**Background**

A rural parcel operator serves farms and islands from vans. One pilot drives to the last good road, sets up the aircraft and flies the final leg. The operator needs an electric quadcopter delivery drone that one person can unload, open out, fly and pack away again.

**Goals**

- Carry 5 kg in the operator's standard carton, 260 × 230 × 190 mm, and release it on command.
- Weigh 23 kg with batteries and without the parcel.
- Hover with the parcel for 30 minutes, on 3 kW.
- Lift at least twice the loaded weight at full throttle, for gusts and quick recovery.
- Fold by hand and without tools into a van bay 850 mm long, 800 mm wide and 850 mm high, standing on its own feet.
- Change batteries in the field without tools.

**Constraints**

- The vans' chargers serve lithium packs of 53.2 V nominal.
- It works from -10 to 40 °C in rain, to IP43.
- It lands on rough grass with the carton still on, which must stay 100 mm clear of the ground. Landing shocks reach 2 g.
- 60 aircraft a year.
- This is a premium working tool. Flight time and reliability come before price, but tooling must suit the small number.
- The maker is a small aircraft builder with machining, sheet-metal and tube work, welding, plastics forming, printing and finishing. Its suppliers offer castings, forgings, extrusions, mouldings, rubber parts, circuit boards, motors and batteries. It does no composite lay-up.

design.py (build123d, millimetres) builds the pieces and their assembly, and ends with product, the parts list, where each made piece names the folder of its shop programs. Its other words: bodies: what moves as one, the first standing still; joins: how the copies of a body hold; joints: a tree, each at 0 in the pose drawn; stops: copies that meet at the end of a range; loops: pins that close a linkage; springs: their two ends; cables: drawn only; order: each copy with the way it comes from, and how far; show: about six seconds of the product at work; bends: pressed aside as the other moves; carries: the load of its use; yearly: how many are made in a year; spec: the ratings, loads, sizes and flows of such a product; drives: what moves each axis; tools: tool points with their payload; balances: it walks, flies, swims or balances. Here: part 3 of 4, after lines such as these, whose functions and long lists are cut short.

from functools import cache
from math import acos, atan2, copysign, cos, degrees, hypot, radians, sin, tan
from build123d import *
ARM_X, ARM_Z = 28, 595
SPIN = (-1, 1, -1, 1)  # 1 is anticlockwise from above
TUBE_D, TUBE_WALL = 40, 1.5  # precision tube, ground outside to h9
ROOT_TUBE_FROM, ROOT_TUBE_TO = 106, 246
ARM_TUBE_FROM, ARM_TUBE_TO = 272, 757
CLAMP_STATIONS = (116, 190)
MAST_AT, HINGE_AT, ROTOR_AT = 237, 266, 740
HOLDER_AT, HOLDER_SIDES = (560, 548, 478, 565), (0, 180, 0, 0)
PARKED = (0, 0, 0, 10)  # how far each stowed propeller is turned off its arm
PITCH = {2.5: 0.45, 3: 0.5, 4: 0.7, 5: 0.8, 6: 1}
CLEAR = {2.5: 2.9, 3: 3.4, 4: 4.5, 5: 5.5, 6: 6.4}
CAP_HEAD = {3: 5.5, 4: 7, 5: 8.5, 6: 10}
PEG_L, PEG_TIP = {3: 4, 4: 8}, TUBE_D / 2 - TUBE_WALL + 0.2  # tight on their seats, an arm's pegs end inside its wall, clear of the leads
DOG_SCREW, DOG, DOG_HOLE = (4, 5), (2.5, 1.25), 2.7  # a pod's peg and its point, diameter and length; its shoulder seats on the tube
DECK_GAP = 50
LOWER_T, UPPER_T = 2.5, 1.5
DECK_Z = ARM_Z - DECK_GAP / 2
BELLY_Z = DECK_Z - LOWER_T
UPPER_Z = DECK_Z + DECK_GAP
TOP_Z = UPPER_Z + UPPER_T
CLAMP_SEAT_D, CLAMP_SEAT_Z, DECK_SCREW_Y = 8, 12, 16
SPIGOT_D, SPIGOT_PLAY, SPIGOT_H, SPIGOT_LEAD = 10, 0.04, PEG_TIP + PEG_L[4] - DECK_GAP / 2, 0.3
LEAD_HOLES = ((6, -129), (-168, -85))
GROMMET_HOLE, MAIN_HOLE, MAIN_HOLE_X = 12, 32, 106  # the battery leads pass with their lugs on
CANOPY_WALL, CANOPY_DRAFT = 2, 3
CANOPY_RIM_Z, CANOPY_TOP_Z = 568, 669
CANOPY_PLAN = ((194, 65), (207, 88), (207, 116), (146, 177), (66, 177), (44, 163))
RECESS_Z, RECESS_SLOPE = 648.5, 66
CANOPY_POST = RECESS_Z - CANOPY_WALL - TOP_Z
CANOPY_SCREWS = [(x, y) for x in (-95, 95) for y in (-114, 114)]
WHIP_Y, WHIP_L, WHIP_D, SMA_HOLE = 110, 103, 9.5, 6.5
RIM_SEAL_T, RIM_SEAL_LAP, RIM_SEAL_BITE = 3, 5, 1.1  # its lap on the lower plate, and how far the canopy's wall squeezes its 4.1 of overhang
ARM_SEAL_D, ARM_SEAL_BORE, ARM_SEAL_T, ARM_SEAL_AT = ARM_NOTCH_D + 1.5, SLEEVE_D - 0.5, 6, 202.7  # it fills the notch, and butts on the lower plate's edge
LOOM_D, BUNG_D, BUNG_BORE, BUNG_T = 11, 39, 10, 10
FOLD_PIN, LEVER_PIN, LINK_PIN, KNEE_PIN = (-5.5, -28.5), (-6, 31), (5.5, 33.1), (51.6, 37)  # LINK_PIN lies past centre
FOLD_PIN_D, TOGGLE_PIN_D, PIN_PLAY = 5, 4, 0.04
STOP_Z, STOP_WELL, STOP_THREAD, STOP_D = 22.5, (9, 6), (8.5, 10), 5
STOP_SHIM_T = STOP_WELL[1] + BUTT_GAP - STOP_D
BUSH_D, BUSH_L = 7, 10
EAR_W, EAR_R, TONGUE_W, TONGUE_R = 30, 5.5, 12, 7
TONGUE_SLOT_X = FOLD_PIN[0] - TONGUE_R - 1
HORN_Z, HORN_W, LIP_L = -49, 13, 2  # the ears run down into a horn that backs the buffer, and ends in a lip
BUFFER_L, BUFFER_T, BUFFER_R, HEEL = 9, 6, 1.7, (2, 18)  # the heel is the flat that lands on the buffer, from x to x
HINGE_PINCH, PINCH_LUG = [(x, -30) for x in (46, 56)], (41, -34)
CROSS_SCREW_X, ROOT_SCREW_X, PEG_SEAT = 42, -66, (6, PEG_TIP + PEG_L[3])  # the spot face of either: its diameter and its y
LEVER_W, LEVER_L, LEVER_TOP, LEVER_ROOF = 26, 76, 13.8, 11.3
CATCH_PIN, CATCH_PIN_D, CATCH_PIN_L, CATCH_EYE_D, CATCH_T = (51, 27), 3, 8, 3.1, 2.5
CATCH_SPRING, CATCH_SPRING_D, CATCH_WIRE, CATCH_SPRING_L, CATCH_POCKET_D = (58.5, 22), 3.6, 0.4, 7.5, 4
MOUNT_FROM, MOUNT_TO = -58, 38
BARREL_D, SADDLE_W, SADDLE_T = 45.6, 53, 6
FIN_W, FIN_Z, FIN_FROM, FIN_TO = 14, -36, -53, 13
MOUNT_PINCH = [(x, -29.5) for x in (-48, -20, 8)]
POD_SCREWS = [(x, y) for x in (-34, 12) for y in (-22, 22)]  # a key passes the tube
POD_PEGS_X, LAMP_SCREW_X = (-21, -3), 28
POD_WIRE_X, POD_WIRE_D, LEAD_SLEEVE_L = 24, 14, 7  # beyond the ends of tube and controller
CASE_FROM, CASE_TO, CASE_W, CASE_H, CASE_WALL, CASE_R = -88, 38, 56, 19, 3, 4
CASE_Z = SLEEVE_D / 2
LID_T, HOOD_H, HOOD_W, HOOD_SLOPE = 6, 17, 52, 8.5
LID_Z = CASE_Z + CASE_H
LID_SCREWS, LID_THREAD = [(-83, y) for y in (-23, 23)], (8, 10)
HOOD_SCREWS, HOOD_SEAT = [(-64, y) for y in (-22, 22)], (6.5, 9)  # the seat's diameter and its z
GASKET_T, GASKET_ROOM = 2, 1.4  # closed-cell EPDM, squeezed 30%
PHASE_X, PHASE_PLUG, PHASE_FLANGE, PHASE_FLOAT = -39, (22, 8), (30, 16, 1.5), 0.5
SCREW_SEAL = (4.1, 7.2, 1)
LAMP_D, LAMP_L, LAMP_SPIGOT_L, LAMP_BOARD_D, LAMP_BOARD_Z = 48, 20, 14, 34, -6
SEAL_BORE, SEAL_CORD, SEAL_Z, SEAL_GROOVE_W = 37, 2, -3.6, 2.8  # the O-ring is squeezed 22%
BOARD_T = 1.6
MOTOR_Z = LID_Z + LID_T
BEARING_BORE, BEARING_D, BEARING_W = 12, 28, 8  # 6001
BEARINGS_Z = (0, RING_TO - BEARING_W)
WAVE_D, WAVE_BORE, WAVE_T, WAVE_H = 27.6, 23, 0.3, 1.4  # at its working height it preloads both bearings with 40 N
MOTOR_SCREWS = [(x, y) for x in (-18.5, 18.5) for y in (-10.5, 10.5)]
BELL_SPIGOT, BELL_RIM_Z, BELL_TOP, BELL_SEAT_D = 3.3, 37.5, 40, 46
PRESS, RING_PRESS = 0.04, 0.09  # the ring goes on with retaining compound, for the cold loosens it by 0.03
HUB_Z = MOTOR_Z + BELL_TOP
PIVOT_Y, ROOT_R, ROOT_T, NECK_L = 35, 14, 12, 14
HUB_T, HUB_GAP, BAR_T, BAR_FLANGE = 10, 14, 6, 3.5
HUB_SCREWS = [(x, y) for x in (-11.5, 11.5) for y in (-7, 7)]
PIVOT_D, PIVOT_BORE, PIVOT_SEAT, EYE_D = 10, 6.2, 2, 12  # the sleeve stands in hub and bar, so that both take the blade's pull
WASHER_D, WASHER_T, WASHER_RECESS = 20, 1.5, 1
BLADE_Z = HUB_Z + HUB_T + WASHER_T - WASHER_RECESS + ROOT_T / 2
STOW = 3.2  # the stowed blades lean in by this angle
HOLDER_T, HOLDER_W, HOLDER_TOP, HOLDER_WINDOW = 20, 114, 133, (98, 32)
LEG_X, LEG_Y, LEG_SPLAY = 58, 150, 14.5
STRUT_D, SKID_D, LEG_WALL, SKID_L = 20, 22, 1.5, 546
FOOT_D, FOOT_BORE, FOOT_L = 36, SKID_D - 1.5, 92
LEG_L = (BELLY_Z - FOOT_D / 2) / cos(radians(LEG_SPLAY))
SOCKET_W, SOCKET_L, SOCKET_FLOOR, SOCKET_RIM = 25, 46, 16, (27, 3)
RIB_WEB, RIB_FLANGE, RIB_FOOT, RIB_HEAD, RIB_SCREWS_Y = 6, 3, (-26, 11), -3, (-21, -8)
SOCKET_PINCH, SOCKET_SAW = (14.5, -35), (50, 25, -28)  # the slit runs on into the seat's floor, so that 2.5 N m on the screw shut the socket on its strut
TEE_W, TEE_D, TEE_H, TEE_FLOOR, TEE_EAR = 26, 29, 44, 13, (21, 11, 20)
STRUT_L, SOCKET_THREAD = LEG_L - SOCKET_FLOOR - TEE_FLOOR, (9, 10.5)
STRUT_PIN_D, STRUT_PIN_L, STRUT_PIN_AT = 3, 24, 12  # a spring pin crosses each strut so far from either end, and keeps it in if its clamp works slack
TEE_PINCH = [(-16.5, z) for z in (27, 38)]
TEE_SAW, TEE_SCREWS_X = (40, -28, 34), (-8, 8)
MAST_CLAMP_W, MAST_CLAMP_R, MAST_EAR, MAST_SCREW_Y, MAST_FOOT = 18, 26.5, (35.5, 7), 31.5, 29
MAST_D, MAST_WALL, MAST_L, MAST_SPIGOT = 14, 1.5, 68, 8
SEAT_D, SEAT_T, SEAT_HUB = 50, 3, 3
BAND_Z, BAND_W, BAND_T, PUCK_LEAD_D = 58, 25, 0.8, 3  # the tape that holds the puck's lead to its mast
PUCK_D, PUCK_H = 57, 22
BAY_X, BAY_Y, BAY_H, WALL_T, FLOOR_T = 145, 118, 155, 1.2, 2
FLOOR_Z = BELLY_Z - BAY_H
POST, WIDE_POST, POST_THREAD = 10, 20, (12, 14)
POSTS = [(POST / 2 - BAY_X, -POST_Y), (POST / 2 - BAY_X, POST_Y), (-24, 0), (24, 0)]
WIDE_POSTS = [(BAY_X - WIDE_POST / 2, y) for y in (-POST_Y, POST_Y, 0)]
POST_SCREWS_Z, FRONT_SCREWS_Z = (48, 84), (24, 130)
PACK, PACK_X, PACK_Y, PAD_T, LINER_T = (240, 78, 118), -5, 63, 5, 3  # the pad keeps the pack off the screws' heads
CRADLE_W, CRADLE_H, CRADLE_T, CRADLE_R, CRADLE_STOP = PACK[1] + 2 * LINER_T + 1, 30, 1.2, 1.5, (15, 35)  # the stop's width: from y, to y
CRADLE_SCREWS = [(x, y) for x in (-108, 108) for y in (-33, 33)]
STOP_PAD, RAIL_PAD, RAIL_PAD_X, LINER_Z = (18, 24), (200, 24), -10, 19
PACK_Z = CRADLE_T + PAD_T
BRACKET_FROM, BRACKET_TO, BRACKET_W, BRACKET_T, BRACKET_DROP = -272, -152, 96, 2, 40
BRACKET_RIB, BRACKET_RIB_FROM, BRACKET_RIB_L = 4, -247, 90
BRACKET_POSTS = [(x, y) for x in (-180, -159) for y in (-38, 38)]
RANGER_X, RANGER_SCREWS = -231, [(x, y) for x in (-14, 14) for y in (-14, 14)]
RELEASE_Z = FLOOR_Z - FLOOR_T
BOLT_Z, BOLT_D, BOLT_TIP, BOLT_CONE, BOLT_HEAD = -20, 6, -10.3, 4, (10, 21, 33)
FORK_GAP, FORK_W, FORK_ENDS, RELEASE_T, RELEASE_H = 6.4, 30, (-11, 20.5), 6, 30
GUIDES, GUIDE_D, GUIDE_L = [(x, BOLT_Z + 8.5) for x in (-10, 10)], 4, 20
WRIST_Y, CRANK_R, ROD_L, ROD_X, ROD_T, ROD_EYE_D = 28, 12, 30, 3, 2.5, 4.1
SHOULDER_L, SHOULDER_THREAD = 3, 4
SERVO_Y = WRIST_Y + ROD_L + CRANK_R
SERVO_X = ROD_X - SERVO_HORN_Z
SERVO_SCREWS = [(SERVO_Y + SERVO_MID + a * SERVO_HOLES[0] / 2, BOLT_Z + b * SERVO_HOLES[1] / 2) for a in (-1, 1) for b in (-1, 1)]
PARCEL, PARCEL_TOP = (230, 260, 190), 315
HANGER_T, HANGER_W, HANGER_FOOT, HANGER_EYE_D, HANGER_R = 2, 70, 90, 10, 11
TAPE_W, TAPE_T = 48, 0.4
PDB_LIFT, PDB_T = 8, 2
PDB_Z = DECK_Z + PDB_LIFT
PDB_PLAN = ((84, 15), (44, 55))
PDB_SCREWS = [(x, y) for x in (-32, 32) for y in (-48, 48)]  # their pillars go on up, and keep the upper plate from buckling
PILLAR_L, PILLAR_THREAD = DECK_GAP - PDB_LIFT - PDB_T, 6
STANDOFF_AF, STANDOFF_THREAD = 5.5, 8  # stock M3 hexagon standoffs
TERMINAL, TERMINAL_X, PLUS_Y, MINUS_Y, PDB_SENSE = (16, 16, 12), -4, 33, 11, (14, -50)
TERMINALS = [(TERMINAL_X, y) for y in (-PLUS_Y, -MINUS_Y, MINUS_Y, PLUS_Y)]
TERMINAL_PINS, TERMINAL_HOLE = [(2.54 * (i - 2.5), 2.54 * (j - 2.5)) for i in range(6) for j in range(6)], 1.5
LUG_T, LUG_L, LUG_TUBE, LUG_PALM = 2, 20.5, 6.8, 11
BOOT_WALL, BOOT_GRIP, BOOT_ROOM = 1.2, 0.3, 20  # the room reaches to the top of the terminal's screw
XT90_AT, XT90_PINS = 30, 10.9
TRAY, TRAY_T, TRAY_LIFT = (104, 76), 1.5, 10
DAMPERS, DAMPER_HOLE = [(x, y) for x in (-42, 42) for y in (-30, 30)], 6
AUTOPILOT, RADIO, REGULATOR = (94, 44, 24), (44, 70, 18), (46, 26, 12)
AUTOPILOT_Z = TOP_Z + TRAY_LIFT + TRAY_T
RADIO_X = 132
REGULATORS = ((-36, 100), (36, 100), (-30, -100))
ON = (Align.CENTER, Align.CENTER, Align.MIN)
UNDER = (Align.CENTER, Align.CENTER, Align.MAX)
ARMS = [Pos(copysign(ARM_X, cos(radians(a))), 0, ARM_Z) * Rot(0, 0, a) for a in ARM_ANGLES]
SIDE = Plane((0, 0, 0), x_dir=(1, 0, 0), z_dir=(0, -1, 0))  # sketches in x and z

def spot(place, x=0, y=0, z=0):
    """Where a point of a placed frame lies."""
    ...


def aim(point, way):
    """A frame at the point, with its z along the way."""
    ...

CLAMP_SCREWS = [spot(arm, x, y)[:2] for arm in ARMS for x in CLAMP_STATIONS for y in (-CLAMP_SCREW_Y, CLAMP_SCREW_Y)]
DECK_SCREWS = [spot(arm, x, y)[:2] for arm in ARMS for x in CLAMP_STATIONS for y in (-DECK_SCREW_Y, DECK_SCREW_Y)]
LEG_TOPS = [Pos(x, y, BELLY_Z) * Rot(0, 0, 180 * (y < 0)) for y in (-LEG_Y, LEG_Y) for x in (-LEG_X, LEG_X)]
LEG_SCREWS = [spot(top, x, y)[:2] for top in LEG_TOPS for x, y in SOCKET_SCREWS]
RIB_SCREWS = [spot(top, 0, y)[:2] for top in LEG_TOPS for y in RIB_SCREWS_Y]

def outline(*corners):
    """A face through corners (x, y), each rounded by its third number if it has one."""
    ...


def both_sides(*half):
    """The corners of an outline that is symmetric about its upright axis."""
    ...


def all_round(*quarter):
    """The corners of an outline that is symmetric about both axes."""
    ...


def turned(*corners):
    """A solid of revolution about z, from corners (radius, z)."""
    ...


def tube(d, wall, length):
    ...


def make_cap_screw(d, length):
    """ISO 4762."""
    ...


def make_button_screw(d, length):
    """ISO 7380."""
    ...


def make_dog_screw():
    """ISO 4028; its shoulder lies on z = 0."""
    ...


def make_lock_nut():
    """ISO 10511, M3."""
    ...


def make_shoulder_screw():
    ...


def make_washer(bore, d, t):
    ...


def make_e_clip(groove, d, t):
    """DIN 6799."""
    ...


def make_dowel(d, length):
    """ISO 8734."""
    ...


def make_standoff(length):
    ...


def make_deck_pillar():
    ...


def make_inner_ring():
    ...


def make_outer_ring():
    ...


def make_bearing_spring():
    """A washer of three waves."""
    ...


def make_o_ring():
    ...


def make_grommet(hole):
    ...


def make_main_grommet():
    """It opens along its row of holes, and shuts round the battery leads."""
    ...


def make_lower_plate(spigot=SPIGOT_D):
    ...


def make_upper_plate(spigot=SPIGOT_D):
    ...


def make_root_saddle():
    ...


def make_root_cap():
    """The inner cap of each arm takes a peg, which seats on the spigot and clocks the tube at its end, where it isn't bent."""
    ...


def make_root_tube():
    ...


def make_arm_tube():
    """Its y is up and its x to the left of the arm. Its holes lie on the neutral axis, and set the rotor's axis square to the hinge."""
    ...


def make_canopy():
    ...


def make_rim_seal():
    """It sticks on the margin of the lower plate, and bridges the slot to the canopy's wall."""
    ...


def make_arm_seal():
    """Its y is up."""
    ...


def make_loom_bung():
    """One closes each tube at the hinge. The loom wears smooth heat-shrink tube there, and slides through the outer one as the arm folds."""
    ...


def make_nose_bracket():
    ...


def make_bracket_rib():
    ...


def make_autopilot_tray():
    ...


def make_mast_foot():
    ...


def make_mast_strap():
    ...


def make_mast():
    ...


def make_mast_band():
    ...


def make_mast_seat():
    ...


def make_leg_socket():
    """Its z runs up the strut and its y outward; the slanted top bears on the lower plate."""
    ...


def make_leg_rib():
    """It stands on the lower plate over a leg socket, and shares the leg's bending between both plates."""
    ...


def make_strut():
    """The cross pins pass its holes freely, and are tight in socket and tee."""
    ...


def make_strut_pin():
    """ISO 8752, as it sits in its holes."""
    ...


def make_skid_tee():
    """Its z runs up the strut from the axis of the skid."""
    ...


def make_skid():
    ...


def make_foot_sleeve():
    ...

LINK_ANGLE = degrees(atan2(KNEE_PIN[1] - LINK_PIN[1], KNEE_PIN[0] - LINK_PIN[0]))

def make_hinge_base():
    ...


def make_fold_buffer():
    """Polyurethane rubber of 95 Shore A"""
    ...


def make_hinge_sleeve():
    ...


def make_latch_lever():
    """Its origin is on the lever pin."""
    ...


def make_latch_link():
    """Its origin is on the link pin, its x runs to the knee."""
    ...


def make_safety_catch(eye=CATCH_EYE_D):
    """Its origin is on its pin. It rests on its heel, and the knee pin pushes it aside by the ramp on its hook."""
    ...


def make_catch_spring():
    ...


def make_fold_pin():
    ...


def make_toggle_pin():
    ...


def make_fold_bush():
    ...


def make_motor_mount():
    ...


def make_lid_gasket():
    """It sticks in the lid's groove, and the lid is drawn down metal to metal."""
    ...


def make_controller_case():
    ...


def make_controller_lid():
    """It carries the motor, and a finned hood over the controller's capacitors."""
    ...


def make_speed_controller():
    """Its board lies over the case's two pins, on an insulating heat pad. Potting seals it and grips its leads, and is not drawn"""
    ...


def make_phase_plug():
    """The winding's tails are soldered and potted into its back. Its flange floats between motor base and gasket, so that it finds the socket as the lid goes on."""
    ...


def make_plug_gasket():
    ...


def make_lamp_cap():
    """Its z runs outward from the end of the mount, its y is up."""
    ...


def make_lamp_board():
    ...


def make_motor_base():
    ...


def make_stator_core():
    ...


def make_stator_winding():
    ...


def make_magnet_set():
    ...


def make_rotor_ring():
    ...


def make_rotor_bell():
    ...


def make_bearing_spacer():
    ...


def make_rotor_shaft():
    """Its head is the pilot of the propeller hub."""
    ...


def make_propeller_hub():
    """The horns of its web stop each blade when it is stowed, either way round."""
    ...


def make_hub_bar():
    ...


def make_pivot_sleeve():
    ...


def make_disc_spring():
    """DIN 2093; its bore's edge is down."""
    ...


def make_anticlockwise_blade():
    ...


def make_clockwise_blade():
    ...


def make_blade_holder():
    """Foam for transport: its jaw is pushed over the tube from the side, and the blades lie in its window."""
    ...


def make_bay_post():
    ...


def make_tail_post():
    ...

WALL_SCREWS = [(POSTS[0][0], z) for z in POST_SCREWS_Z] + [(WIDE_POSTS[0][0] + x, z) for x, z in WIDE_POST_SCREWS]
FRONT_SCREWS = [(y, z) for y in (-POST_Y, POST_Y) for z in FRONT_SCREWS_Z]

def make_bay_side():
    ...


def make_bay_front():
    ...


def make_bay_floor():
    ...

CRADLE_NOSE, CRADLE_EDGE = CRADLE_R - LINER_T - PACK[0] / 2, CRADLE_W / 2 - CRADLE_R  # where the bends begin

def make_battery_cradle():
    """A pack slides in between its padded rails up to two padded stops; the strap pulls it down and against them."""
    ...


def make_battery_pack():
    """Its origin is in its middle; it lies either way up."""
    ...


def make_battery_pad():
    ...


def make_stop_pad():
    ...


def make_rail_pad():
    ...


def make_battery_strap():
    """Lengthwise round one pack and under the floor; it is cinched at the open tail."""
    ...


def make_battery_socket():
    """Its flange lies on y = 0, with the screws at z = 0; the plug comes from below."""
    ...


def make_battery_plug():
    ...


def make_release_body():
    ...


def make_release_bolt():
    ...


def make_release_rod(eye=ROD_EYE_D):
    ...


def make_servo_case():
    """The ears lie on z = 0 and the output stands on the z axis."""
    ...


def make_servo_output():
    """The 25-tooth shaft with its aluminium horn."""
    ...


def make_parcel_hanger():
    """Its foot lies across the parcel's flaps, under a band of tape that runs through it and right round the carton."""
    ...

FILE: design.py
def make_parcel_tape():
    """Two turns."""
    end, low, t = PARCEL[1] / 2, -PARCEL[2], TAPE_T
    with BuildPart() as tape:
        with BuildSketch(Plane.YZ):
            add(outline(*both_sides((end + t, low - t, 2 + t), (end + t, t, 2 + t), (end - 10, t), (HANGER_FOOT, HANGER_T + t))))
            add(outline(*both_sides((end, low, 2), (end, 0, 2), (end - 10, 0), (HANGER_FOOT, HANGER_T))), mode=Mode.SUBTRACT)
        extrude(amount=TAPE_W / 2, both=True)
    return tape.part


def make_parcel():
    with BuildPart() as carton:
        Box(*PARCEL, align=UNDER)
        fillet(carton.edges(), 2)
        with Locations((0, 0, -3)):
            Box(*[size - 6 for size in PARCEL], align=UNDER, mode=Mode.SUBTRACT)
        with Locations((0, 0, 0), (0, 0, 3 - PARCEL[2])):
            Box(1, PARCEL[1] - 12, 3, align=UNDER, mode=Mode.SUBTRACT)  # where the flaps meet
    return carton.part


# ---------------------------------------------------------------- Electrics


def make_power_board():
    with BuildPart() as board:
        with BuildSketch():
            add(outline(*all_round(*PDB_PLAN)))
            with Locations(*PDB_SCREWS):
                Circle(1.6, mode=Mode.SUBTRACT)
            with Locations(*[spot(arm, XT90_AT, y)[:2] for arm in ARMS for y in (-XT90_PINS / 2, XT90_PINS / 2)]):
                Circle(1.9, mode=Mode.SUBTRACT)  # XT90PW pins
            with Locations(*TERMINALS), Locations(*TERMINAL_PINS):
                Circle(TERMINAL_HOLE / 2, mode=Mode.SUBTRACT)
        extrude(amount=PDB_T)
    return board.part


@cache
def make_power_terminal():
    """Its 36 pins are not drawn"""
    with BuildPart() as terminal:
        Box(*TERMINAL, align=ON)
        chamfer(terminal.edges().filter_by(Axis.Z), 1)
        with Locations((0, 0, TERMINAL[2])):
            Hole(3, TERMINAL[2] - 1)
    return terminal.part


@cache
def make_cable_lug():
    """For 10 mm2 and M6; the lead leaves toward +x."""
    palm, barrel = LUG_PALM, LUG_L - 9
    with BuildPart() as lug:
        with BuildSketch():
            Circle(palm / 2)
            Rectangle(palm / 2, palm, align=(Align.MIN, Align.CENTER))
            Circle(CLEAR[6] / 2, mode=Mode.SUBTRACT)
        extrude(amount=LUG_T)
        for x, w, h, r in ((palm / 2, palm, LUG_T, 0.4), (barrel, LUG_TUBE, LUG_TUBE, LUG_TUBE / 2 - 0.1)):
            with BuildSketch(Plane.YZ.offset(x)):
                RectangleRounded(w, h, r, align=(Align.CENTER, Align.MIN))
        loft()
        with BuildSketch(Plane.YZ.offset(barrel)):
            RectangleRounded(LUG_TUBE, LUG_TUBE, LUG_TUBE / 2 - 0.1, align=(Align.CENTER, Align.MIN))
        extrude(amount=LUG_L - barrel)
    return lug.part


@cache
def make_terminal_boot():
    """It is pushed down over terminal and screw, and its hood covers the lug."""
    room, way, reach = TERMINAL[0] - BOOT_GRIP, LUG_PALM + 0.4, LUG_L + 3
    with BuildPart() as boot:
        with BuildSketch():
            RectangleRounded(room + 2 * BOOT_WALL, room + 2 * BOOT_WALL, 1 + BOOT_WALL)
        extrude(amount=BOOT_ROOM + BOOT_WALL)
        with Locations((reach / 2, 0, BOOT_ROOM + BOOT_WALL)):
            Box(reach, way + 2 * BOOT_WALL, BOOT_ROOM + BOOT_WALL - TERMINAL[2] + 3, align=UNDER)
        with BuildSketch():
            RectangleRounded(room, room, 1)
            Rectangle(reach, way, align=(Align.MIN, Align.CENTER))
        extrude(amount=BOOT_ROOM, mode=Mode.SUBTRACT)
    return boot.part


@cache
def make_arm_socket():
    """XT90PW: its pins stand at x = 0 and its mouth opens toward +x."""
    with BuildPart() as socket:
        with Locations((3, 0, 0)):
            Box(21.6, 20.8, 10.4, align=(Align.MIN, Align.CENTER, Align.MIN))
        with Locations((0, -XT90_PINS / 2, 0), (0, XT90_PINS / 2, 0)):
            Box(7, 3.6, 7, align=ON)
            Cylinder(1.8, PDB_T + 1, align=UNDER)
        extrude(Plane.YZ.offset(13.6) * xt90_key(), 11, mode=Mode.SUBTRACT)
    return socket.part


def xt90_key(grip=0):
    w = 9.2 + grip / 2
    return outline((-w, 1.2), (7, 1.2), (w, 3.4), (w, 7), (7, 9.2), (-w, 9.2))


@cache
def make_arm_plug():
    with BuildPart() as plug:
        extrude(Plane.YZ.offset(13.6) * xt90_key(PRESS), 11)
        with Locations((24.6, 0, 0.2)):
            Box(16, 20.8, 10, align=(Align.MIN, Align.CENTER, Align.MIN))
    return plug.part


def cased_module(size, sockets, fins=0):
    """A boxed unit on z = 0, with rows of keyed sockets (x, y, z, width) in its walls."""
    with BuildPart() as module:
        with BuildSketch():
            RectangleRounded(size[0], size[1], 3)
        extrude(amount=size[2])
        chamfer(module.edges().group_by(Axis.Z)[-1], 1)
        for x, y, z, width in sockets:
            with Locations((x, y, z)):
                Box(*((4, width) if abs(x) == size[0] / 2 else (width, 4)), 4.4)
        if fins:
            with Locations((0, 0, size[2])):
                with GridLocations(4, 0, fins, 1):
                    Box(2, size[1], 2, align=UNDER, mode=Mode.SUBTRACT)
    return module.part


def make_autopilot():
    x, y, _ = AUTOPILOT
    return cased_module(AUTOPILOT, [(a * x / 2, b, 12, 8) for a in (-1, 1) for b in (-14, 0, 14)] + [(a, b * y / 2, 12, 8) for a in (-20, 0, 20) for b in (-1, 1)])


@cache
def make_radio():
    x, y, _ = RADIO
    return cased_module(RADIO, [(-x / 2, b, 9, 8) for b in (-26, 0, 26)] + [(0, b * y / 2, 9, 6) for b in (-1, 1)], fins=8)


@cache
def make_regulator():
    x, y, _ = REGULATOR
    return cased_module(REGULATOR, [(a, b * y / 2, 6, 8) for a in (-12, 12) for b in (-1, 1)], fins=9)


@cache
def make_damper():
    r, top = DAMPER_HOLE / 2, TRAY_LIFT + TRAY_T
    return turned((1.5, -UPPER_T - 1.5), (4.2, -UPPER_T - 1.5), (4.2, -UPPER_T), (r, -UPPER_T), (r, 0), (4.6, 0), (7.5, TRAY_LIFT / 2, 4), (4.6, TRAY_LIFT),
                  (r, TRAY_LIFT), (r, top), (4.2, top), (4.2, top + 1.5), (1.5, top + 1.5))


@cache
def make_aerial_jack():
    """SMA bulkhead jack, 1/4-36; its flange bears under z = 0."""
    with BuildPart() as jack:
        add(turned((0, -9), (2, -9), (2, -2), (3.175, -2), (3.175, 11), (0, 11)))
        with BuildSketch():
            RegularPolygon(4, 6, major_radius=False)
        extrude(amount=-2)
    return jack.part


@cache
def make_aerial_nut():
    with BuildPart() as nut:
        with BuildSketch():
            RegularPolygon(4, 6, major_radius=False)
            Circle(3.175, mode=Mode.SUBTRACT)
        extrude(amount=3)
    return nut.part


@cache
def make_whip():
    r = WHIP_D / 2
    return turned((3.175, 0), (r + 0.5, 0), (r + 0.5, 22), (r, 25), (r - 0.7, WHIP_L, 3.5), (0, WHIP_L), (0, 6.5), (3.175, 6.5))


def make_down_aerial():
    return turned((0, -5), (2.5, -5), (2.5, 0), (5, 0), (5, 18), (3.8, 24), (3.2, 98, 2.5), (0, 98))


def make_satellite_puck():
    r = PUCK_D / 2
    return turned((0, 0), (r - 4, 0), (r - 1, 4), (r - 1, 9), (r, 9), (r, 11.5), (r - 0.6, 11.5), (r - 0.6, 12.1), (r, 12.1), (r - 1.5, 16, 2),
                  (r - 3.5, 16.5), (r - 3.7, 16), (r - 4.3, 16), (r - 4.3, 17.5), (10, PUCK_H, 30), (0, PUCK_H))


def make_range_sensor():
    """It hangs under z = 0 and looks down."""
    with BuildPart() as sensor:
        with BuildSketch():
            with Locations((5, 0)):
                RectangleRounded(52, 38, 4)
        extrude(amount=-18)
        with Locations((-5, 0, -18), (15, 0, -18)):
            Cylinder(8, 3, align=UNDER)
        with Locations(*RANGER_SCREWS):
            Cylinder(1.5, 7, align=UNDER, mode=Mode.SUBTRACT)
    return sensor.part


def make_line_plug():
    with BuildPart() as plug:
        Box(24, 10, 9, align=ON)
        fillet(plug.edges().filter_by(Axis.X), 2)
    return plug.part


# ---------------------------------------------------------------- Places

UP, DOWN = (0, 0, 1), (0, 0, -1)
FLIP = Rot(180, 0, 0)
ALONG = Location(Plane.YZ)  # z along the arm, y up
HINGES = [arm * Pos(HINGE_AT, 0, 0) for arm in ARMS]
PODS = [arm * Pos(ROTOR_AT, 0, 0) for arm in ARMS]
MOTORS = [pod * Pos(0, 0, MOTOR_Z) for pod in PODS]
ROTORS = [motor * Rot(0, 0, turn) for motor, turn in zip(MOTORS, PARKED)]
HUBS = [rotor * Pos(0, 0, BELL_TOP) for rotor in ROTORS]
HOLDERS = [rotor * Pos(at - ROTOR_AT, 0, -MOTOR_Z) * Rot(0, 0, side) for rotor, at, side in zip(ROTORS, HOLDER_AT, HOLDER_SIDES)]
LAMPS = [pod * Pos(MOUNT_TO, 0, 0) * ALONG for pod in PODS]

PIVOTS = [hub * Pos(0, side * PIVOT_Y, BLADE_Z - HUB_Z) * Rot(0, 0, 180 + side * STOW) for hub in HUBS for side in (1, -1)]
MASTS = [ARMS[k] * Pos(MAST_AT, 0, 0) for k in (0, 3)]
MAST_TOP = MAST_FOOT + MAST_L
LEGS = [top * Rot(LEG_SPLAY, 0, 0) for top in LEG_TOPS]
SKIDS = [Pos(0, spot(leg, z=-LEG_L)[1], FOOT_D / 2) * Rot(side * LEG_SPLAY, 0, 0) for leg, side in ((LEGS[0], -1), (LEGS[2], 1))]
TEES = [skid * Pos(x, 0, 0) for skid in SKIDS for x in (-LEG_X, LEG_X)]
STRUT_PINS = [*[leg * aim((-STRUT_PIN_L / 2, 0, -SOCKET_FLOOR - STRUT_PIN_AT), (1, 0, 0)) for leg in LEGS],
              *[tee * aim((0, -STRUT_PIN_L / 2, TEE_FLOOR + STRUT_PIN_AT), (0, 1, 0)) for tee in TEES]]
ARM_PLUGS = [arm * Pos(XT90_AT, 0, PDB_Z + PDB_T - ARM_Z) for arm in ARMS]
BATTERY_PLUGS = [Pos(WIDE_POSTS[2][0], side * POST / 2, FLOOR_Z + POST_SCREWS_Z[1]) * Rot(0, 0, 90 - 90 * side) for side in (-1, 1)]
RADIOS = [Pos(RADIO_X, 0, TOP_Z), Pos(-RADIO_X, 0, TOP_Z) * Rot(0, 0, 180)]
BRACKET_Z = BELLY_Z - BRACKET_DROP - BRACKET_T
BOLT_AXIS_Z = RELEASE_Z + BOLT_Z
SERVO = Location(Plane((SERVO_X, SERVO_Y, BOLT_AXIS_Z), x_dir=(0, -1, 0), z_dir=(1, 0, 0)))
LINE_PLUG = Pos(-80, -136, FLOOR_Z)
CRADLES = [Pos(PACK_X, y, FLOOR_Z) for y in (-PACK_Y, PACK_Y)]
PACKS = [cradle * Pos(0, 0, PACK_Z + PACK[2] / 2) * Rot(turn, 0, 0) for cradle, turn in zip(CRADLES, (180, 0))]
LUG_Z = PDB_Z + PDB_T + TERMINAL[2]
BUNGS_AT = (ROOT_TUBE_TO - BUNG_T, ARM_TUBE_FROM)
SLIT_PAD = Pos(CANOPY_PLAN[0][0], 0, CANOPY_RIM_Z) * Rot(0, -CANOPY_DRAFT, 0) * Pos(-CANOPY_WALL - LINER_T, 0, DECK_Z + RIM_SEAL_T - CANOPY_RIM_Z + STOP_PAD[1] / 2) * ALONG


def pin_place(hinge, pin, y, out=1):
    """A frame on a hinge pin's axis, with z to the left of the arm."""
    return hinge * aim((pin[0], y, pin[1]), (0, out, 0))


if __name__ == "__main__":
    fold_clip, toggle_clip, link_pin = make_e_clip(4, 9, 0.7), make_e_clip(3.2, 7, 0.6), make_dowel(TOGGLE_PIN_D, 16)
    catch_pin, guide_pin, stop_shim = make_dowel(CATCH_PIN_D, CATCH_PIN_L), make_dowel(GUIDE_D, GUIDE_L), make_washer(5.2, CAP_HEAD[STOP_D], STOP_SHIM_T)
    thrust_washer, end_washer = make_washer(PIVOT_D + 0.1, WASHER_D, WASHER_T), make_washer(5.3, 15, 1)
    blade_bush = make_washer(PIVOT_D, EYE_D, ROOT_T - 2 * WASHER_RECESS - 0.2)
    canopy_washer, lead_sleeve = make_washer(3.2, 7, 0.5), tube(POD_WIRE_D, 1, LEAD_SLEEVE_L)
    washer_z, screw_seal = ROOT_T / 2 - WASHER_RECESS, make_washer(*SCREW_SEAL)

    assembly = Compound(children=[
        Pos(0, 0, BELLY_Z) * make_lower_plate(),  # Lower plate-1
        Pos(0, 0, UPPER_Z) * make_upper_plate(),  # Upper plate-1
        *[arm * Pos(x, 0, 0) * FLIP * make_root_saddle() for arm in ARMS for x in CLAMP_STATIONS],  # Root saddle
        *[arm * Pos(x, 0, 0) * make_root_cap() for arm in ARMS for x in CLAMP_STATIONS],  # Root cap
        *[aim((x, y, BELLY_Z), DOWN) * make_button_screw(4, 10) for x, y in CLAMP_SCREWS],  # Saddle screw
        *[Pos(x, y, ARM_Z + CLAMP_SEAT_Z) * make_cap_screw(4, 20) for x, y in CLAMP_SCREWS],  # Clamp screw
        *[Pos(x, y, TOP_Z) * make_button_screw(3, 8) for x, y in DECK_SCREWS],  # Deck screw
        *[arm * Pos(CLAMP_STATIONS[0], 0, DECK_GAP / 2 + SPIGOT_H) * make_button_screw(4, PEG_L[4]) for arm in ARMS],  # Peg screw
        *[Pos(x, y, PDB_Z + PDB_T) * make_deck_pillar() for x, y in PDB_SCREWS],  # Deck pillar
        *[Pos(x, y, TOP_Z) * make_button_screw(3, 6) for x, y in PDB_SCREWS],  # Pillar screw
        *[Pos(x, y, DECK_Z) * make_grommet(GROMMET_HOLE) for x, y in LEAD_HOLES],  # Grommet
        Pos(MAIN_HOLE_X, 0, DECK_Z) * make_main_grommet(),  # Main grommet-1
        Pos(0, 0, CANOPY_RIM_Z) * make_canopy(),  # Canopy-1
        Pos(0, 0, DECK_Z) * make_rim_seal(),  # Rim seal-1
        SLIT_PAD * make_stop_pad(),  # Slit pad-1
        *[Pos(x, y, TOP_Z) * make_standoff(CANOPY_POST) for x, y in CANOPY_SCREWS],  # Canopy post
        *[aim((x, y, UPPER_Z), DOWN) * make_button_screw(3, 8) for x, y in CANOPY_SCREWS],  # Canopy post screw
        *[Pos(x, y, RECESS_Z) * canopy_washer for x, y in CANOPY_SCREWS],  # Canopy washer
        *[Pos(x, y, RECESS_Z + 0.5) * make_button_screw(3, 8) for x, y in CANOPY_SCREWS],  # Canopy screw
        *[Pos(0, y, RECESS_Z - CANOPY_WALL) * make_aerial_jack() for y in (-WHIP_Y, WHIP_Y)],  # Aerial jack
        *[Pos(0, y, RECESS_Z) * make_aerial_nut() for y in (-WHIP_Y, WHIP_Y)],  # Aerial nut
        *[Pos(0, y, RECESS_Z + 3) * make_whip() for y in (-WHIP_Y, WHIP_Y)],  # Whip aerial
        Pos(0, 0, BRACKET_Z) * make_nose_bracket(),  # Nose bracket-1
        *[Pos(BRACKET_RIB_FROM, s * (BRACKET_W - BRACKET_RIB) / 2, BRACKET_Z + BRACKET_T + BRACKET_RIB / 2) * ALONG * make_bracket_rib() for s in (-1, 1)],  # Bracket rib
        *[Pos(x, y, BELLY_Z - BRACKET_DROP) * make_standoff(BRACKET_DROP) for x, y in BRACKET_POSTS],  # Bracket post
        *[aim((x, y, z), way) * make_button_screw(3, 8) for z, way in ((DECK_Z, UP), (BRACKET_Z, DOWN)) for x, y in BRACKET_POSTS],  # Bracket screw
        Pos(RANGER_X, 0, BRACKET_Z) * make_range_sensor(),  # Range sensor-1
        *[Pos(RANGER_X + x, y, BRACKET_Z + BRACKET_T) * make_cap_screw(3, 8) for x, y in RANGER_SCREWS],  # Sensor screw

        Pos(0, 0, PDB_Z) * make_power_board(),  # Power board-1
        *[Pos(x, y, DECK_Z) * make_standoff(PDB_LIFT) for x, y in PDB_SCREWS],  # Board post
        *[aim((x, y, BELLY_Z), DOWN) * make_button_screw(3, 6) for x, y in PDB_SCREWS],  # Board post screw
        *[Pos(x, y, PDB_Z + PDB_T) * make_power_terminal() for x, y in TERMINALS],  # Power terminal
        *[Pos(x, y, LUG_Z) * make_cable_lug() for x, y in TERMINALS],  # Cable lug
        *[Pos(x, y, LUG_Z + LUG_T) * make_cap_screw(6, 10) for x, y in TERMINALS],  # Terminal screw
        *[Pos(x, y, PDB_Z + PDB_T) * make_terminal_boot() for x, y in TERMINALS],  # Terminal boot
        *[place * make_arm_socket() for place in ARM_PLUGS],  # Arm socket
        *[place * make_arm_plug() for place in ARM_PLUGS],  # Arm plug
        *[Pos(x, y, DECK_Z) * make_regulator() for x, y in REGULATORS],  # Regulator
        *[Pos(x, y, TOP_Z) * make_damper() for x, y in DAMPERS],  # Damper
        Pos(0, 0, TOP_Z + TRAY_LIFT) * make_autopilot_tray(),  # Autopilot tray-1
        Pos(0, 0, AUTOPILOT_Z) * make_autopilot(),  # Autopilot-1
        RADIOS[0] * make_radio(),  # Radio-1
        RADIOS[1] * make_radio(),  # Modem-1

        *[mast * make_mast_foot() for mast in MASTS],  # Mast foot
        *[mast * FLIP * make_mast_strap() for mast in MASTS],  # Mast strap
        *[mast * Pos(0, y, MAST_EAR[1]) * make_cap_screw(3, 14) for mast in MASTS for y in (-MAST_SCREW_Y, MAST_SCREW_Y)],  # Mast screw
        *[mast * Pos(0, 0, MAST_FOOT) * make_mast() for mast in MASTS],  # Mast
        *[mast * Pos(0, 0, MAST_TOP) * make_mast_seat() for mast in MASTS],  # Mast seat
        MASTS[0] * Pos(0, 0, MAST_TOP + SEAT_HUB + SEAT_T) * make_satellite_puck(),  # Satellite puck-1
        MASTS[0] * Pos(0, 0, BAND_Z) * make_mast_band(),  # Mast band-1
        MASTS[0] * Pos(0, 0, -MAST_FOOT) * FLIP * make_down_aerial(),  # Down aerial-1

        *[leg * make_leg_socket() for leg in LEGS],  # Leg socket
        *[top * Pos(0, 0, LOWER_T) * make_leg_rib() for top in LEG_TOPS],  # Leg rib
        *[Pos(x, y, DECK_Z + RIB_FLANGE) * make_button_screw(4, 12) for x, y in LEG_SCREWS],  # Leg screw
        *[Pos(x, y, TOP_Z) * make_button_screw(3, 8) for x, y in RIB_SCREWS],  # Rib screw
        *[leg * aim((SOCKET_W / 2, *SOCKET_PINCH), (1, 0, 0)) * make_cap_screw(4, 25) for leg in LEGS],  # Socket pinch screw
        *[leg * Pos(0, 0, TEE_FLOOR - LEG_L) * make_strut() for leg in LEGS],  # Strut
        *[place * make_strut_pin() for place in STRUT_PINS],  # Strut pin
        *[tee * make_skid_tee() for tee in TEES],  # Skid tee
        *[tee * aim((x, -TEE_EAR[1] / 2, z), (0, -1, 0)) * make_cap_screw(3, 10) for tee in TEES for x, z in TEE_PINCH],  # Tee pinch screw
        *[tee * aim((x, -TEE_D / 2, 0), (0, -1, 0)) * make_button_screw(3, 6) for tee in TEES for x in TEE_SCREWS_X],  # Skid screw
        *[skid * make_skid() for skid in SKIDS],  # Skid
        *[skid * aim((s * (SKID_L / 2 - FOOT_L + 2), 0, 0), (s, 0, 0)) * make_foot_sleeve() for skid in SKIDS for s in (-1, 1)],  # Foot sleeve

        *[Pos(x, y, FLOOR_Z) * make_bay_post() for x, y in POSTS],  # Bay post
        *[Pos(x, y, FLOOR_Z) * make_tail_post() for x, y in WIDE_POSTS],  # Tail post
        *[Pos(x, y, DECK_Z) * make_button_screw(4, 12) for x, y in POSTS + WIDE_POSTS],  # Post screw
        *[Pos(0, y, FLOOR_Z) * Location(SIDE) * make_bay_side() for y in (WALL_T - BAY_Y, BAY_Y)],  # Bay side
        Pos(-BAY_X - WALL_T, 0, FLOOR_Z) * ALONG * make_bay_front(),  # Bay front-1
        *[aim((x, s * BAY_Y, FLOOR_Z + z), (0, s, 0)) * make_button_screw(3, 8) for s in (-1, 1) for x, z in WALL_SCREWS],  # Side screw
        *[aim((-BAY_X - WALL_T, y, FLOOR_Z + z), (-1, 0, 0)) * make_button_screw(3, 8) for y, z in FRONT_SCREWS],  # Front screw
        Pos(0, 0, RELEASE_Z) * make_bay_floor(),  # Bay floor-1
        *[aim((x, y, RELEASE_Z), DOWN) * make_button_screw(4, 12) for x, y in POSTS[:2] + WIDE_POSTS],  # Floor screw
        *[cradle * make_battery_cradle() for cradle in CRADLES],  # Battery cradle
        *[cradle * Pos(x, y, CRADLE_T) * make_button_screw(3, 8) for cradle in CRADLES for x, y in CRADLE_SCREWS],  # Cradle screw
        *[cradle * aim((x, y, -FLOOR_T), DOWN) * make_lock_nut() for cradle in CRADLES for x, y in CRADLE_SCREWS],  # Cradle nut
        *[cradle * Pos(0, 0, CRADLE_T) * make_battery_pad() for cradle in CRADLES],  # Battery pad
        *[cradle * Pos(CRADLE_NOSE - CRADLE_R, s * sum(CRADLE_STOP) / 2, LINER_Z) * ALONG * make_stop_pad() for cradle in CRADLES for s in (-1, 1)],  # Stop pad
        *[cradle * Pos(RAIL_PAD_X, y, LINER_Z) * Location(SIDE) * make_rail_pad() for cradle in CRADLES for y in (LINER_T - CRADLE_W / 2, CRADLE_W / 2)],  # Rail pad
        *[pack * make_battery_pack() for pack in PACKS],  # Battery pack
        *[cradle * make_battery_strap() for cradle in CRADLES],  # Battery strap
        *[place * make_battery_socket() for place in BATTERY_PLUGS],  # Battery socket
        *[place * make_battery_plug() for place in BATTERY_PLUGS],  # Battery plug
        *[place * aim((x, 2, 0), (0, 1, 0)) * make_button_screw(3, 6) for place in BATTERY_PLUGS for x in (-5, 5)],  # Socket screw
        LINE_PLUG * make_line_plug(),  # Line plug-1

        Pos(0, 0, RELEASE_Z) * make_release_body(),  # Release body-1
        *[aim((x, y, RELEASE_Z - RELEASE_T), DOWN) * make_button_screw(4, 16) for x, y in POSTS[2:]],  # Release screw
        *[aim((x, FORK_ENDS[0], RELEASE_Z + z), (0, 1, 0)) * guide_pin for x, z in GUIDES],  # Guide pin
        SERVO * make_servo_case(),  # Servo case-1
        SERVO * make_servo_output(),  # Servo output-1
        *[aim((SERVO_X + 2.5, y, RELEASE_Z + z), (1, 0, 0)) * make_cap_screw(4, 10) for y, z in SERVO_SCREWS],  # Servo screw
        Pos(0, 0, BOLT_AXIS_Z) * Rot(-90, 0, 0) * make_release_bolt(),  # Release bolt-1
        Pos(ROD_X + (SHOULDER_L - ROD_T) / 2, WRIST_Y, BOLT_AXIS_Z) * ALONG * make_release_rod(),  # Release rod-1
        *[Pos(ROD_X, y, BOLT_AXIS_Z) * ALONG * make_shoulder_screw() for y in (WRIST_Y, WRIST_Y + ROD_L)],  # Rod screw
        Pos(0, 0, PARCEL_TOP) * make_parcel_hanger(),  # Parcel hanger-1
        Pos(0, 0, PARCEL_TOP) * make_parcel(),  # Parcel-1
        Pos(0, 0, PARCEL_TOP) * make_parcel_tape(),  # Parcel tape-1

        *[arm * Pos(ROOT_TUBE_FROM, 0, 0) * ALONG * make_root_tube() for arm in ARMS],  # Root tube
        *[hinge * make_hinge_base() for hinge in HINGES],  # Hinge base
        *[arm * Pos(ARM_SEAL_AT, 0, 0) * ALONG * make_arm_seal() for arm in ARMS],  # Arm seal
        *[arm * Pos(x, 0, 0) * ALONG * make_loom_bung() for x in BUNGS_AT for arm in ARMS],  # Loom bung
        *[hinge * Pos(TONGUE_SLOT_X, 0, HORN_Z + LIP_L + BUFFER_L / 2) * ALONG * make_fold_buffer() for hinge in HINGES],  # Fold buffer
        *[pin_place(hinge, (ROOT_SCREW_X, 0), PEG_SEAT[1]) * make_button_screw(3, PEG_L[3]) for hinge in HINGES],  # Root screw
        *[hinge * Pos(-STOP_WELL[1], 0, STOP_Z) * ALONG * stop_shim for hinge in HINGES],  # Stop shim
        *[hinge * Pos(STOP_SHIM_T - STOP_WELL[1], 0, STOP_Z) * ALONG * make_cap_screw(STOP_D, 8) for hinge in HINGES],  # Stop screw
        *[hinge * make_hinge_sleeve() for hinge in HINGES],  # Hinge sleeve
        *[pin_place(hinge, FOLD_PIN, -BUSH_L / 2) * make_fold_bush() for hinge in HINGES],  # Fold bush
        *[pin_place(hinge, FOLD_PIN, EAR_W / 2) * make_fold_pin() for hinge in HINGES],  # Fold pin
        *[pin_place(hinge, FOLD_PIN, -EAR_W / 2 - 0.85) * fold_clip for hinge in HINGES],  # Fold clip
        *[hinge * Pos(LEVER_PIN[0], 0, LEVER_PIN[1]) * make_latch_lever() for hinge in HINGES],  # Latch lever
        *[hinge * Pos(LINK_PIN[0], 0, LINK_PIN[1]) * Rot(0, -LINK_ANGLE, 0) * make_latch_link() for hinge in HINGES],  # Latch link
        *[pin_place(hinge, pin, LEVER_W / 2) * make_toggle_pin() for hinge in HINGES for pin in (LEVER_PIN, KNEE_PIN)],  # Toggle pin
        *[pin_place(hinge, pin, -LEVER_W / 2 - 0.8) * toggle_clip for hinge in HINGES for pin in (LEVER_PIN, KNEE_PIN)],  # Toggle clip
        *[pin_place(hinge, LINK_PIN, -8) * link_pin for hinge in HINGES],  # Link pin
        *[hinge * Pos(CATCH_PIN[0], CATCH_T / 2, CATCH_PIN[1]) * Location(SIDE) * make_safety_catch() for hinge in HINGES],  # Safety catch
        *[pin_place(hinge, CATCH_PIN, -CATCH_PIN_L / 2) * catch_pin for hinge in HINGES],  # Catch pin
        *[hinge * Pos(CATCH_SPRING[0], 0, CATCH_SPRING[1]) * make_catch_spring() for hinge in HINGES],  # Catch spring
        *[pin_place(hinge, screw, TONGUE_W / 2) * make_cap_screw(3, 12) for hinge in HINGES for screw in HINGE_PINCH],  # Hinge pinch screw
        *[pin_place(hinge, (CROSS_SCREW_X, 0), PEG_SEAT[1]) * make_button_screw(3, PEG_L[3]) for hinge in HINGES],  # Cross screw
        *[ARMS[k] * Pos(ARM_TUBE_FROM, 0, 0) * ALONG * make_arm_tube() for k in (0, 3)],  # Nose arm tube
        *[ARMS[k] * Pos(ARM_TUBE_FROM, 0, 0) * ALONG * make_arm_tube() for k in (1, 2)],  # Tail arm tube

        *[pod * make_motor_mount() for pod in PODS],  # Motor mount
        *[pin_place(pod, screw, FIN_W / 2) * make_cap_screw(4, 14) for pod in PODS for screw in MOUNT_PINCH],  # Mount pinch screw
        *[pin_place(pod, (x, 0), s * TUBE_D / 2, s) * make_dog_screw() for pod in PODS for s in (-1, 1) for x in POD_PEGS_X],  # Pod peg
        *[pod * Pos(0, 0, CASE_Z) * make_controller_case() for pod in PODS],  # Controller case
        *[pod * Pos(0, 0, CASE_Z + CASE_WALL) * make_speed_controller() for pod in PODS],  # Speed controller
        *[pod * Pos(POD_WIRE_X, 0, CASE_Z + CASE_WALL - LEAD_SLEEVE_L) * lead_sleeve for pod in PODS],  # Lead sleeve
        *[pod * Pos(0, 0, LID_Z) * make_controller_lid() for pod in PODS],  # Controller lid
        *[motor * make_phase_plug() for motor in MOTORS],  # Phase plug
        *[motor * Pos(0, 0, -PHASE_FLANGE[2] - GASKET_T) * make_plug_gasket() for motor in MOTORS],  # Plug gasket
        *[pod * Pos(0, 0, LID_Z + GASKET_ROOM - GASKET_T) * make_lid_gasket() for pod in PODS],  # Lid gasket
        *[pod * aim((x, y, CASE_Z - SADDLE_T), DOWN) * make_cap_screw(4, 30) for pod in PODS for x, y in POD_SCREWS],  # Pod screw
        *[motor * Pos(x, y, 0) * make_cap_screw(3, 12) for motor in MOTORS for x, y in LID_SCREWS],  # Lid screw
        *[pod * Pos(x, y, LID_Z + HOOD_SEAT[1]) * make_cap_screw(3, 16) for pod in PODS for x, y in HOOD_SCREWS],  # Hood screw
        *[lamp * make_lamp_cap() for lamp in LAMPS],  # Lamp cap
        *[lamp * Pos(0, 0, LAMP_BOARD_Z - BOARD_T) * make_lamp_board() for lamp in LAMPS],  # Lamp board
        *[lamp * Pos(0, 0, SEAL_Z) * make_o_ring() for lamp in LAMPS],  # Lamp seal
        *[pin_place(pod, (LAMP_SCREW_X, 0), s * BARREL_D / 2, s) * make_button_screw(2.5, 5) for pod in PODS for s in (-1, 1)],  # Lamp screw

        *[motor * make_motor_base() for motor in MOTORS],  # Motor base
        *[motor * aim((x, y, -LID_T), DOWN) * screw_seal for motor in MOTORS for x, y in MOTOR_SCREWS],  # Screw seal
        *[motor * aim((x, y, -LID_T - SCREW_SEAL[2]), DOWN) * make_cap_screw(4, 16) for motor in MOTORS for x, y in MOTOR_SCREWS],  # Motor screw
        *[motor * make_stator_core() for motor in MOTORS],  # Stator core
        *[motor * make_stator_winding() for motor in MOTORS],  # Stator winding
        *[motor * Pos(0, 0, z) * make_outer_ring() for motor in MOTORS for z in BEARINGS_Z],  # Outer ring
        *[motor * Pos(0, 0, z) * make_inner_ring() for motor in MOTORS for z in BEARINGS_Z],  # Inner ring
        *[motor * Pos(0, 0, BEARINGS_Z[0] + BEARING_W) * make_bearing_spacer() for motor in MOTORS],  # Bearing spacer
        *[motor * Pos(0, 0, BEARINGS_Z[1] - WAVE_H) * make_bearing_spring() for motor in MOTORS],  # Bearing spring
        *[motor * make_rotor_shaft() for motor in MOTORS],  # Rotor shaft
        *[motor * Pos(0, 0, BEARINGS_Z[0] - 1) * end_washer for motor in MOTORS],  # End washer
        *[motor * aim((0, 0, BEARINGS_Z[0] - 1), DOWN) * make_button_screw(5, 10) for motor in MOTORS],  # End screw
        *[rotor * make_rotor_bell() for rotor in ROTORS],  # Rotor bell
        *[motor * make_rotor_ring() for motor in MOTORS],  # Rotor ring
        *[motor * make_magnet_set() for motor in MOTORS],  # Magnet set

        *[hub * make_propeller_hub() for hub in HUBS],  # Propeller hub
        *[hub * Pos(x, y, HUB_T) * make_cap_screw(4, 16) for hub in HUBS for x, y in HUB_SCREWS],  # Hub screw
        *[hub * Pos(0, 0, HUB_T + HUB_GAP) * make_hub_bar() for hub in HUBS],  # Hub bar
        *[pivot * Pos(0, 0, -washer_z - WASHER_T - PIVOT_SEAT) * make_pivot_sleeve() for pivot in PIVOTS],  # Pivot sleeve
        *[pivot * Pos(0, 0, z) * thrust_washer for z in (-washer_z - WASHER_T, washer_z) for pivot in PIVOTS],  # Thrust washer
        *[pivot * Pos(0, 0, washer_z + WASHER_T) * make_disc_spring() for pivot in PIVOTS],  # Disc spring
        *[pivot * Pos(0, 0, 0.1 - washer_z) * blade_bush for pivot in PIVOTS],  # Blade bush
        *[pivot * Pos(0, 0, HUB_GAP + BAR_T - washer_z - WASHER_T) * make_cap_screw(6, 30) for pivot in PIVOTS],  # Blade bolt
        *[pivot * make_clockwise_blade() for i, pivot in enumerate(PIVOTS) if SPIN[i // 2] < 0],  # Clockwise blade
        *[pivot * make_anticlockwise_blade() for i, pivot in enumerate(PIVOTS) if SPIN[i // 2] > 0],  # Anticlockwise blade
        *[place * Pos(-HOLDER_T / 2, 0, 0) * ALONG * make_blade_holder() for place in HOLDERS],  # Blade holder
    ])


# ---------------------------------------------------------------- Product

BLACK, SILVER, CARBON = "black anodised", "aluminium", "#202124 paint"
AL, AL7 = "aluminium 6061-T6", "aluminium 7075-T6"


def made(name, material, finish, folder=None, **more):
    return {name: {"folder": folder or name.lower().replace(" ", "_"), "material": material, "finish": finish, **more}}


def bought(name, what, material, finish, grams, **more):
    return {name: {"bought": what, "material": material, "finish": finish, "grams": grams, **more}}


def standard(what, *names, finish="stainless steel"):
    return {name: {"bought": what, "finish": finish} for name in names}

def thread(d, start, end, male=False, pitch=None):
    return {"male": male, "d": d, "pitch": pitch or PITCH[d], "from": list(start), "to": list(end)}


def spacers(length, *names):
    depth = min(STANDOFF_THREAD, length / 2)
    ends = [thread(3, (0, 0, 0), (0, 0, depth)), thread(3, (0, 0, length), (0, 0, length - depth))]
    return {name: {"bought": f"hexagon standoff M3 x {length:g}, female-female, 5.5 across flats, brass", "material": "brass", "finish": "brass",
                   "grams": round(0.2 * length, 1), "threads": ends} for name in names}


MOTOR_KIT = "frameless outrunner kit 96 x 18, 36 slots, 42 poles, 100 rpm/V, 60 V, 4 kW peak"
SERVO_UNIT = "metal-geared digital servo 40 x 20, 7.4 V, 250:1, 2 N m, with horn"
DOWEL, DOWEL_STEEL = "hardened dowel pin {} m6 x {}, stainless C1, ISO 8734", "stainless steel 420, hardened, 52 HRC"
BLADE, BLADE_NYLON = "folding propeller blades 36 x 12 inch, in pairs of either hand matched to 0.1 g, root 12 thick, bushed 10", "nylon PA66, 30% carbon fibre"
COMPOSITE = "tinned steel strip with sintered bronze and PTFE lining"
SMA_PITCH = 0.706
PIECES = {
    **made("Lower plate", AL, CARBON), **made("Upper plate", AL, CARBON), **made("Root saddle", AL, BLACK), **made("Root cap", AL, BLACK),
    **made("Canopy", "ASA", "#5d7346 plastic"), **made("Nose bracket", AL, "#6a6a6c paint"), **made("Bracket rib", AL, BLACK), **made("Autopilot tray", AL, CARBON),
    **made("Mast foot", AL, BLACK), **made("Mast strap", AL, BLACK), **made("Mast", AL, BLACK), **made("Mast seat", AL, BLACK),
    **made("Leg socket", AL, BLACK), **made("Leg rib", AL, BLACK),
    **made("Skid tee", AL, BLACK), **made("Skid", AL, CARBON), **made("Foot sleeve", "foam", "black rubber"),
    **made("Bay post", AL, BLACK), **made("Tail post", AL, BLACK), **made("Bay side", AL, CARBON), **made("Bay front", AL, CARBON), **made("Bay floor", AL, CARBON),
    **made("Battery cradle", "aluminium 5052-H32", BLACK), **made("Battery pad", "foam", "black rubber"), **made("Release body", AL, SILVER),
    **made("Stop pad", "foam", "black rubber"), **made("Rail pad", "foam", "black rubber"), **made("Slit pad", "foam", "black rubber", "stop_pad"),
    **made("Rim seal", "foam", "black rubber"), **made("Arm seal", "foam", "black rubber"), **made("Loom bung", "foam", "black rubber"),
    **made("Lid gasket", "foam", "black rubber"), **made("Plug gasket", "foam", "black rubber"), **made("Fold buffer", "rubber", "black rubber"),
    **made("Release bolt", "stainless steel 303", "stainless steel"), **made("Release rod", AL, SILVER),
    **made("Root tube", AL, BLACK), **made("Hinge base", AL7, BLACK), **made("Hinge sleeve", AL7, BLACK), **made("Latch lever", AL7, BLACK), **made("Latch link", AL7, BLACK),
    **made("Fold pin", "stainless steel 420", "stainless steel"), **made("Toggle pin", "stainless steel 420", "stainless steel"),
    **made("Safety catch", "stainless steel 304", "stainless steel"), **made("Catch spring", "stainless steel 304", "stainless steel"),
    **made("Nose arm tube", AL, CARBON, "arm_tube"), **made("Tail arm tube", AL, "white paint", "arm_tube"),
    **made("Motor mount", "aluminium 6063-T6", SILVER), **made("Controller case", AL, SILVER), **made("Controller lid", AL, SILVER),
    **made("Lamp cap", "PETG", "clear"),
    **made("Motor base", AL, SILVER), **made("Rotor bell", AL, SILVER), **made("Rotor ring", "mild steel S235", "black paint"),
    **made("Rotor shaft", "stainless steel 303", "stainless steel"), **made("Propeller hub", AL7, BLACK), **made("Hub bar", AL7, BLACK),
    **made("Pivot sleeve", "stainless steel 303", "stainless steel"), **made("Bearing spacer", AL, SILVER),
    **made("Blade holder", "foam", "black rubber"), **made("Power board", "FR4", "black plastic"), **made("Lamp board", "FR4", "#d9c96a plastic"),

    # Every screw into metal gets medium threadlocker, and those on the rotors the strong grade; it is not drawn
    **standard("ISO7380 M3x6", "Board post screw", "Pillar screw", "Skid screw", "Socket screw"), **standard("NYLON M3", "Canopy washer", finish="white plastic"),
    **standard("ISO7380 M3x4", "Cross screw", "Root screw"), **standard("ISO7380 M4x8", "Peg screw"),
    **standard("ISO4762 M3x8", "Sensor screw"), **standard("ISO4762 M3x16", "Hood screw"), **standard("ISO4762 M6x10", "Terminal screw"), **standard("ISO10511 M3", "Cradle nut"),
    **standard("ISO7380 M3x8", "Deck screw", "Rib screw", "Canopy post screw", "Canopy screw", "Bracket screw", "Cradle screw", "Side screw", "Front screw"),
    **standard("ISO7380 M4x10", "Saddle screw"), **standard("ISO4762 M3x10", "Tee pinch screw"),
    **standard("ISO7380 M4x12", "Post screw", "Floor screw", "Leg screw"), **standard("ISO7380 M4x16", "Release screw"), **standard("ISO4762 M4x20", "Clamp screw"),
    **standard("ISO7380 M5x10", "End screw"), **standard("ISO4762 M4x10", "Servo screw"), **standard("ISO4762 M3x12", "Hinge pinch screw", "Lid screw"),
    **standard("ISO4762 M3x14", "Mast screw"), **standard("ISO4762 M4x14", "Mount pinch screw", finish="blackened steel"),
    **standard("ISO4762 M4x16", "Motor screw", "Hub screw"), **standard("ISO4762 M4x25", "Socket pinch screw", finish="blackened steel"),
    **standard("ISO4762 M4x30", "Pod screw", finish="blackened steel"), **standard("ISO4762 M6x30", "Blade bolt"), **standard("ISO7380 M2.5x5", "Lamp screw"),
    **standard("DIN6799 4", "Fold clip"), **standard("DIN6799 3.2", "Toggle clip"),
    **bought("Link pin", DOWEL.format(4, 16), DOWEL_STEEL, "stainless steel", 1.58), **bought("Catch pin", DOWEL.format(3, 8), DOWEL_STEEL, "stainless steel", 0.44),
    **bought("Guide pin", DOWEL.format(4, 20), DOWEL_STEEL, "stainless steel", 1.97),
    **bought("Clockwise blade", BLADE, BLADE_NYLON, "#3d3d40 plastic", 107),
    **bought("Anticlockwise blade", BLADE, BLADE_NYLON, "#3d3d40 plastic", 107),
    **bought("Strut", f"roll-wrapped carbon tube 20 x 17, ground outside, cut to {STRUT_L:.0f} and cross-drilled {CLEAR[3]} at both ends", "carbon fibre", CARBON, 73),
    **bought("Strut pin", "slotted spring pin 3 x 24, stainless, ISO 8752", "stainless spring steel 301", "stainless steel", 0.8),
    **bought("Pod peg", "socket set screw with short dog point M4 x 5, ISO 4028, blackened stainless, with nylon locking patch", "stainless steel", "blackened steel", 0.35,
             threads=[thread(DOG_SCREW[0], (0, 0, DOG_SCREW[1] - DOG[1]), (0, 0, 0), True)]),  # it is tightened to 0.25 N m, which doesn't dent the tube
    **bought("Stop shim", "laminated shim washer 5.2 x 8.5, in leaves of 0.025, peeled from 2 thick", "stainless steel", "stainless steel", 0.4),
    **bought("Screw seal", "bonded seal M4, 4.1 x 7.2 x 1, stainless and nitrile", "stainless steel", "stainless steel", 0.2),
    **bought("Terminal boot", "push-on insulating boot for a 16 x 16 board terminal with its lug, 600 V", "silicone", "black rubber", 3.5, flexible=True),
    **bought("Stop screw", "socket cap screw M5 x 8, 12.9, zinc flake, with nylon locking patch", "alloy steel 12.9", "zinc steel", 3.1, threads=[thread(5, (0, 0, 0), (0, 0, -8), True)]),
    **bought("Mast band", "self-amalgamating tape 25 wide, two turns", "rubber EPDM", "#4a4f58 rubber", 1.1, flexible=True),
    **bought("Lead sleeve", "silicone sleeving 12 x 14, cut to length", "silicone", "black rubber", 0.3, flexible=True),
    **bought("Deck pillar", "male-female hexagon standoff M3 x 40 + 6, 5.5 across flats, brass", "brass", "brass", 8.9,
             threads=[thread(3, (0, 0, -0.75), (0, 0, -PILLAR_THREAD), True), thread(3, (0, 0, PILLAR_L), (0, 0, PILLAR_L - PILLAR_THREAD))]),
    **standard("BEARING 6001", "Inner ring", "Outer ring"), **standard("ORING 37x2", "Lamp seal", finish="black rubber"),
    **spacers(CANOPY_POST, "Canopy post"), **spacers(BRACKET_DROP, "Bracket post"), **spacers(PDB_LIFT, "Board post"),
    **bought("Rod screw", "precision shoulder screw 4 x 3, M3 x 4", "stainless steel", "stainless steel", 1.3, threads=[thread(3, (0, 0, 0), (0, 0, -SHOULDER_THREAD), True)]),
    **bought("Thrust washer", "composite thrust washer 10 x 20 x 1.5", COMPOSITE, "bronze", 2.5),
    **bought("Blade bush", BLADE, COMPOSITE, "bronze", 2.59),
    **bought("Disc spring", "disc spring DIN 2093 B, 20 x 10.2 x 0.8, 748 N", "stainless spring steel 301", "stainless steel", 1.46, flexible=True),
    **bought("Bearing spring", "wave spring washer for bearing 6001, 27.6 x 23 x 0.3, 40 N", "spring steel", "blackened steel", 0.431, flexible=True),
    **bought("End washer", "large or penny washer ISO7093 M5, 15 x 1, stainless", "stainless steel", "stainless steel", 1.2),
    **bought("Fold bush", "solid bronze sleeve bush 5 x 7 x 10", "phosphor bronze", "bronze", 1.65),
    **bought("Grommet", "push-in rubber grommet with a lead-in lip, for a 12 mm hole in a 2.5 mm panel, bore 8", "rubber", "black rubber", 1, flexible=True),
    **bought("Main grommet", "split push-in rubber grommet for four 6 mm cables, for a 32 mm hole in a 2.5 mm panel", "rubber", "black rubber", 4, flexible=True),
    **bought("Phase plug", "sealed float-mount motor plug with flange, three 4 mm bullet contacts, 120 A peak", "PA6", "black plastic", 9),
    **bought("Power terminal", "board power terminal M6, 16 x 16, 36 pins, 250 A", "brass", "tin", 24, threads=[thread(6, (0, 0, TERMINAL[2]), (0, 0, 1))]),
    **bought("Cable lug", "tubular cable lug 10 mm2, M6", "copper", "tin", 4.5),
    **bought("Damper", "silicone damping ball for 6 mm holes, 10 high", "silicone", "#2f62b8 plastic", 1.5, flexible=True),
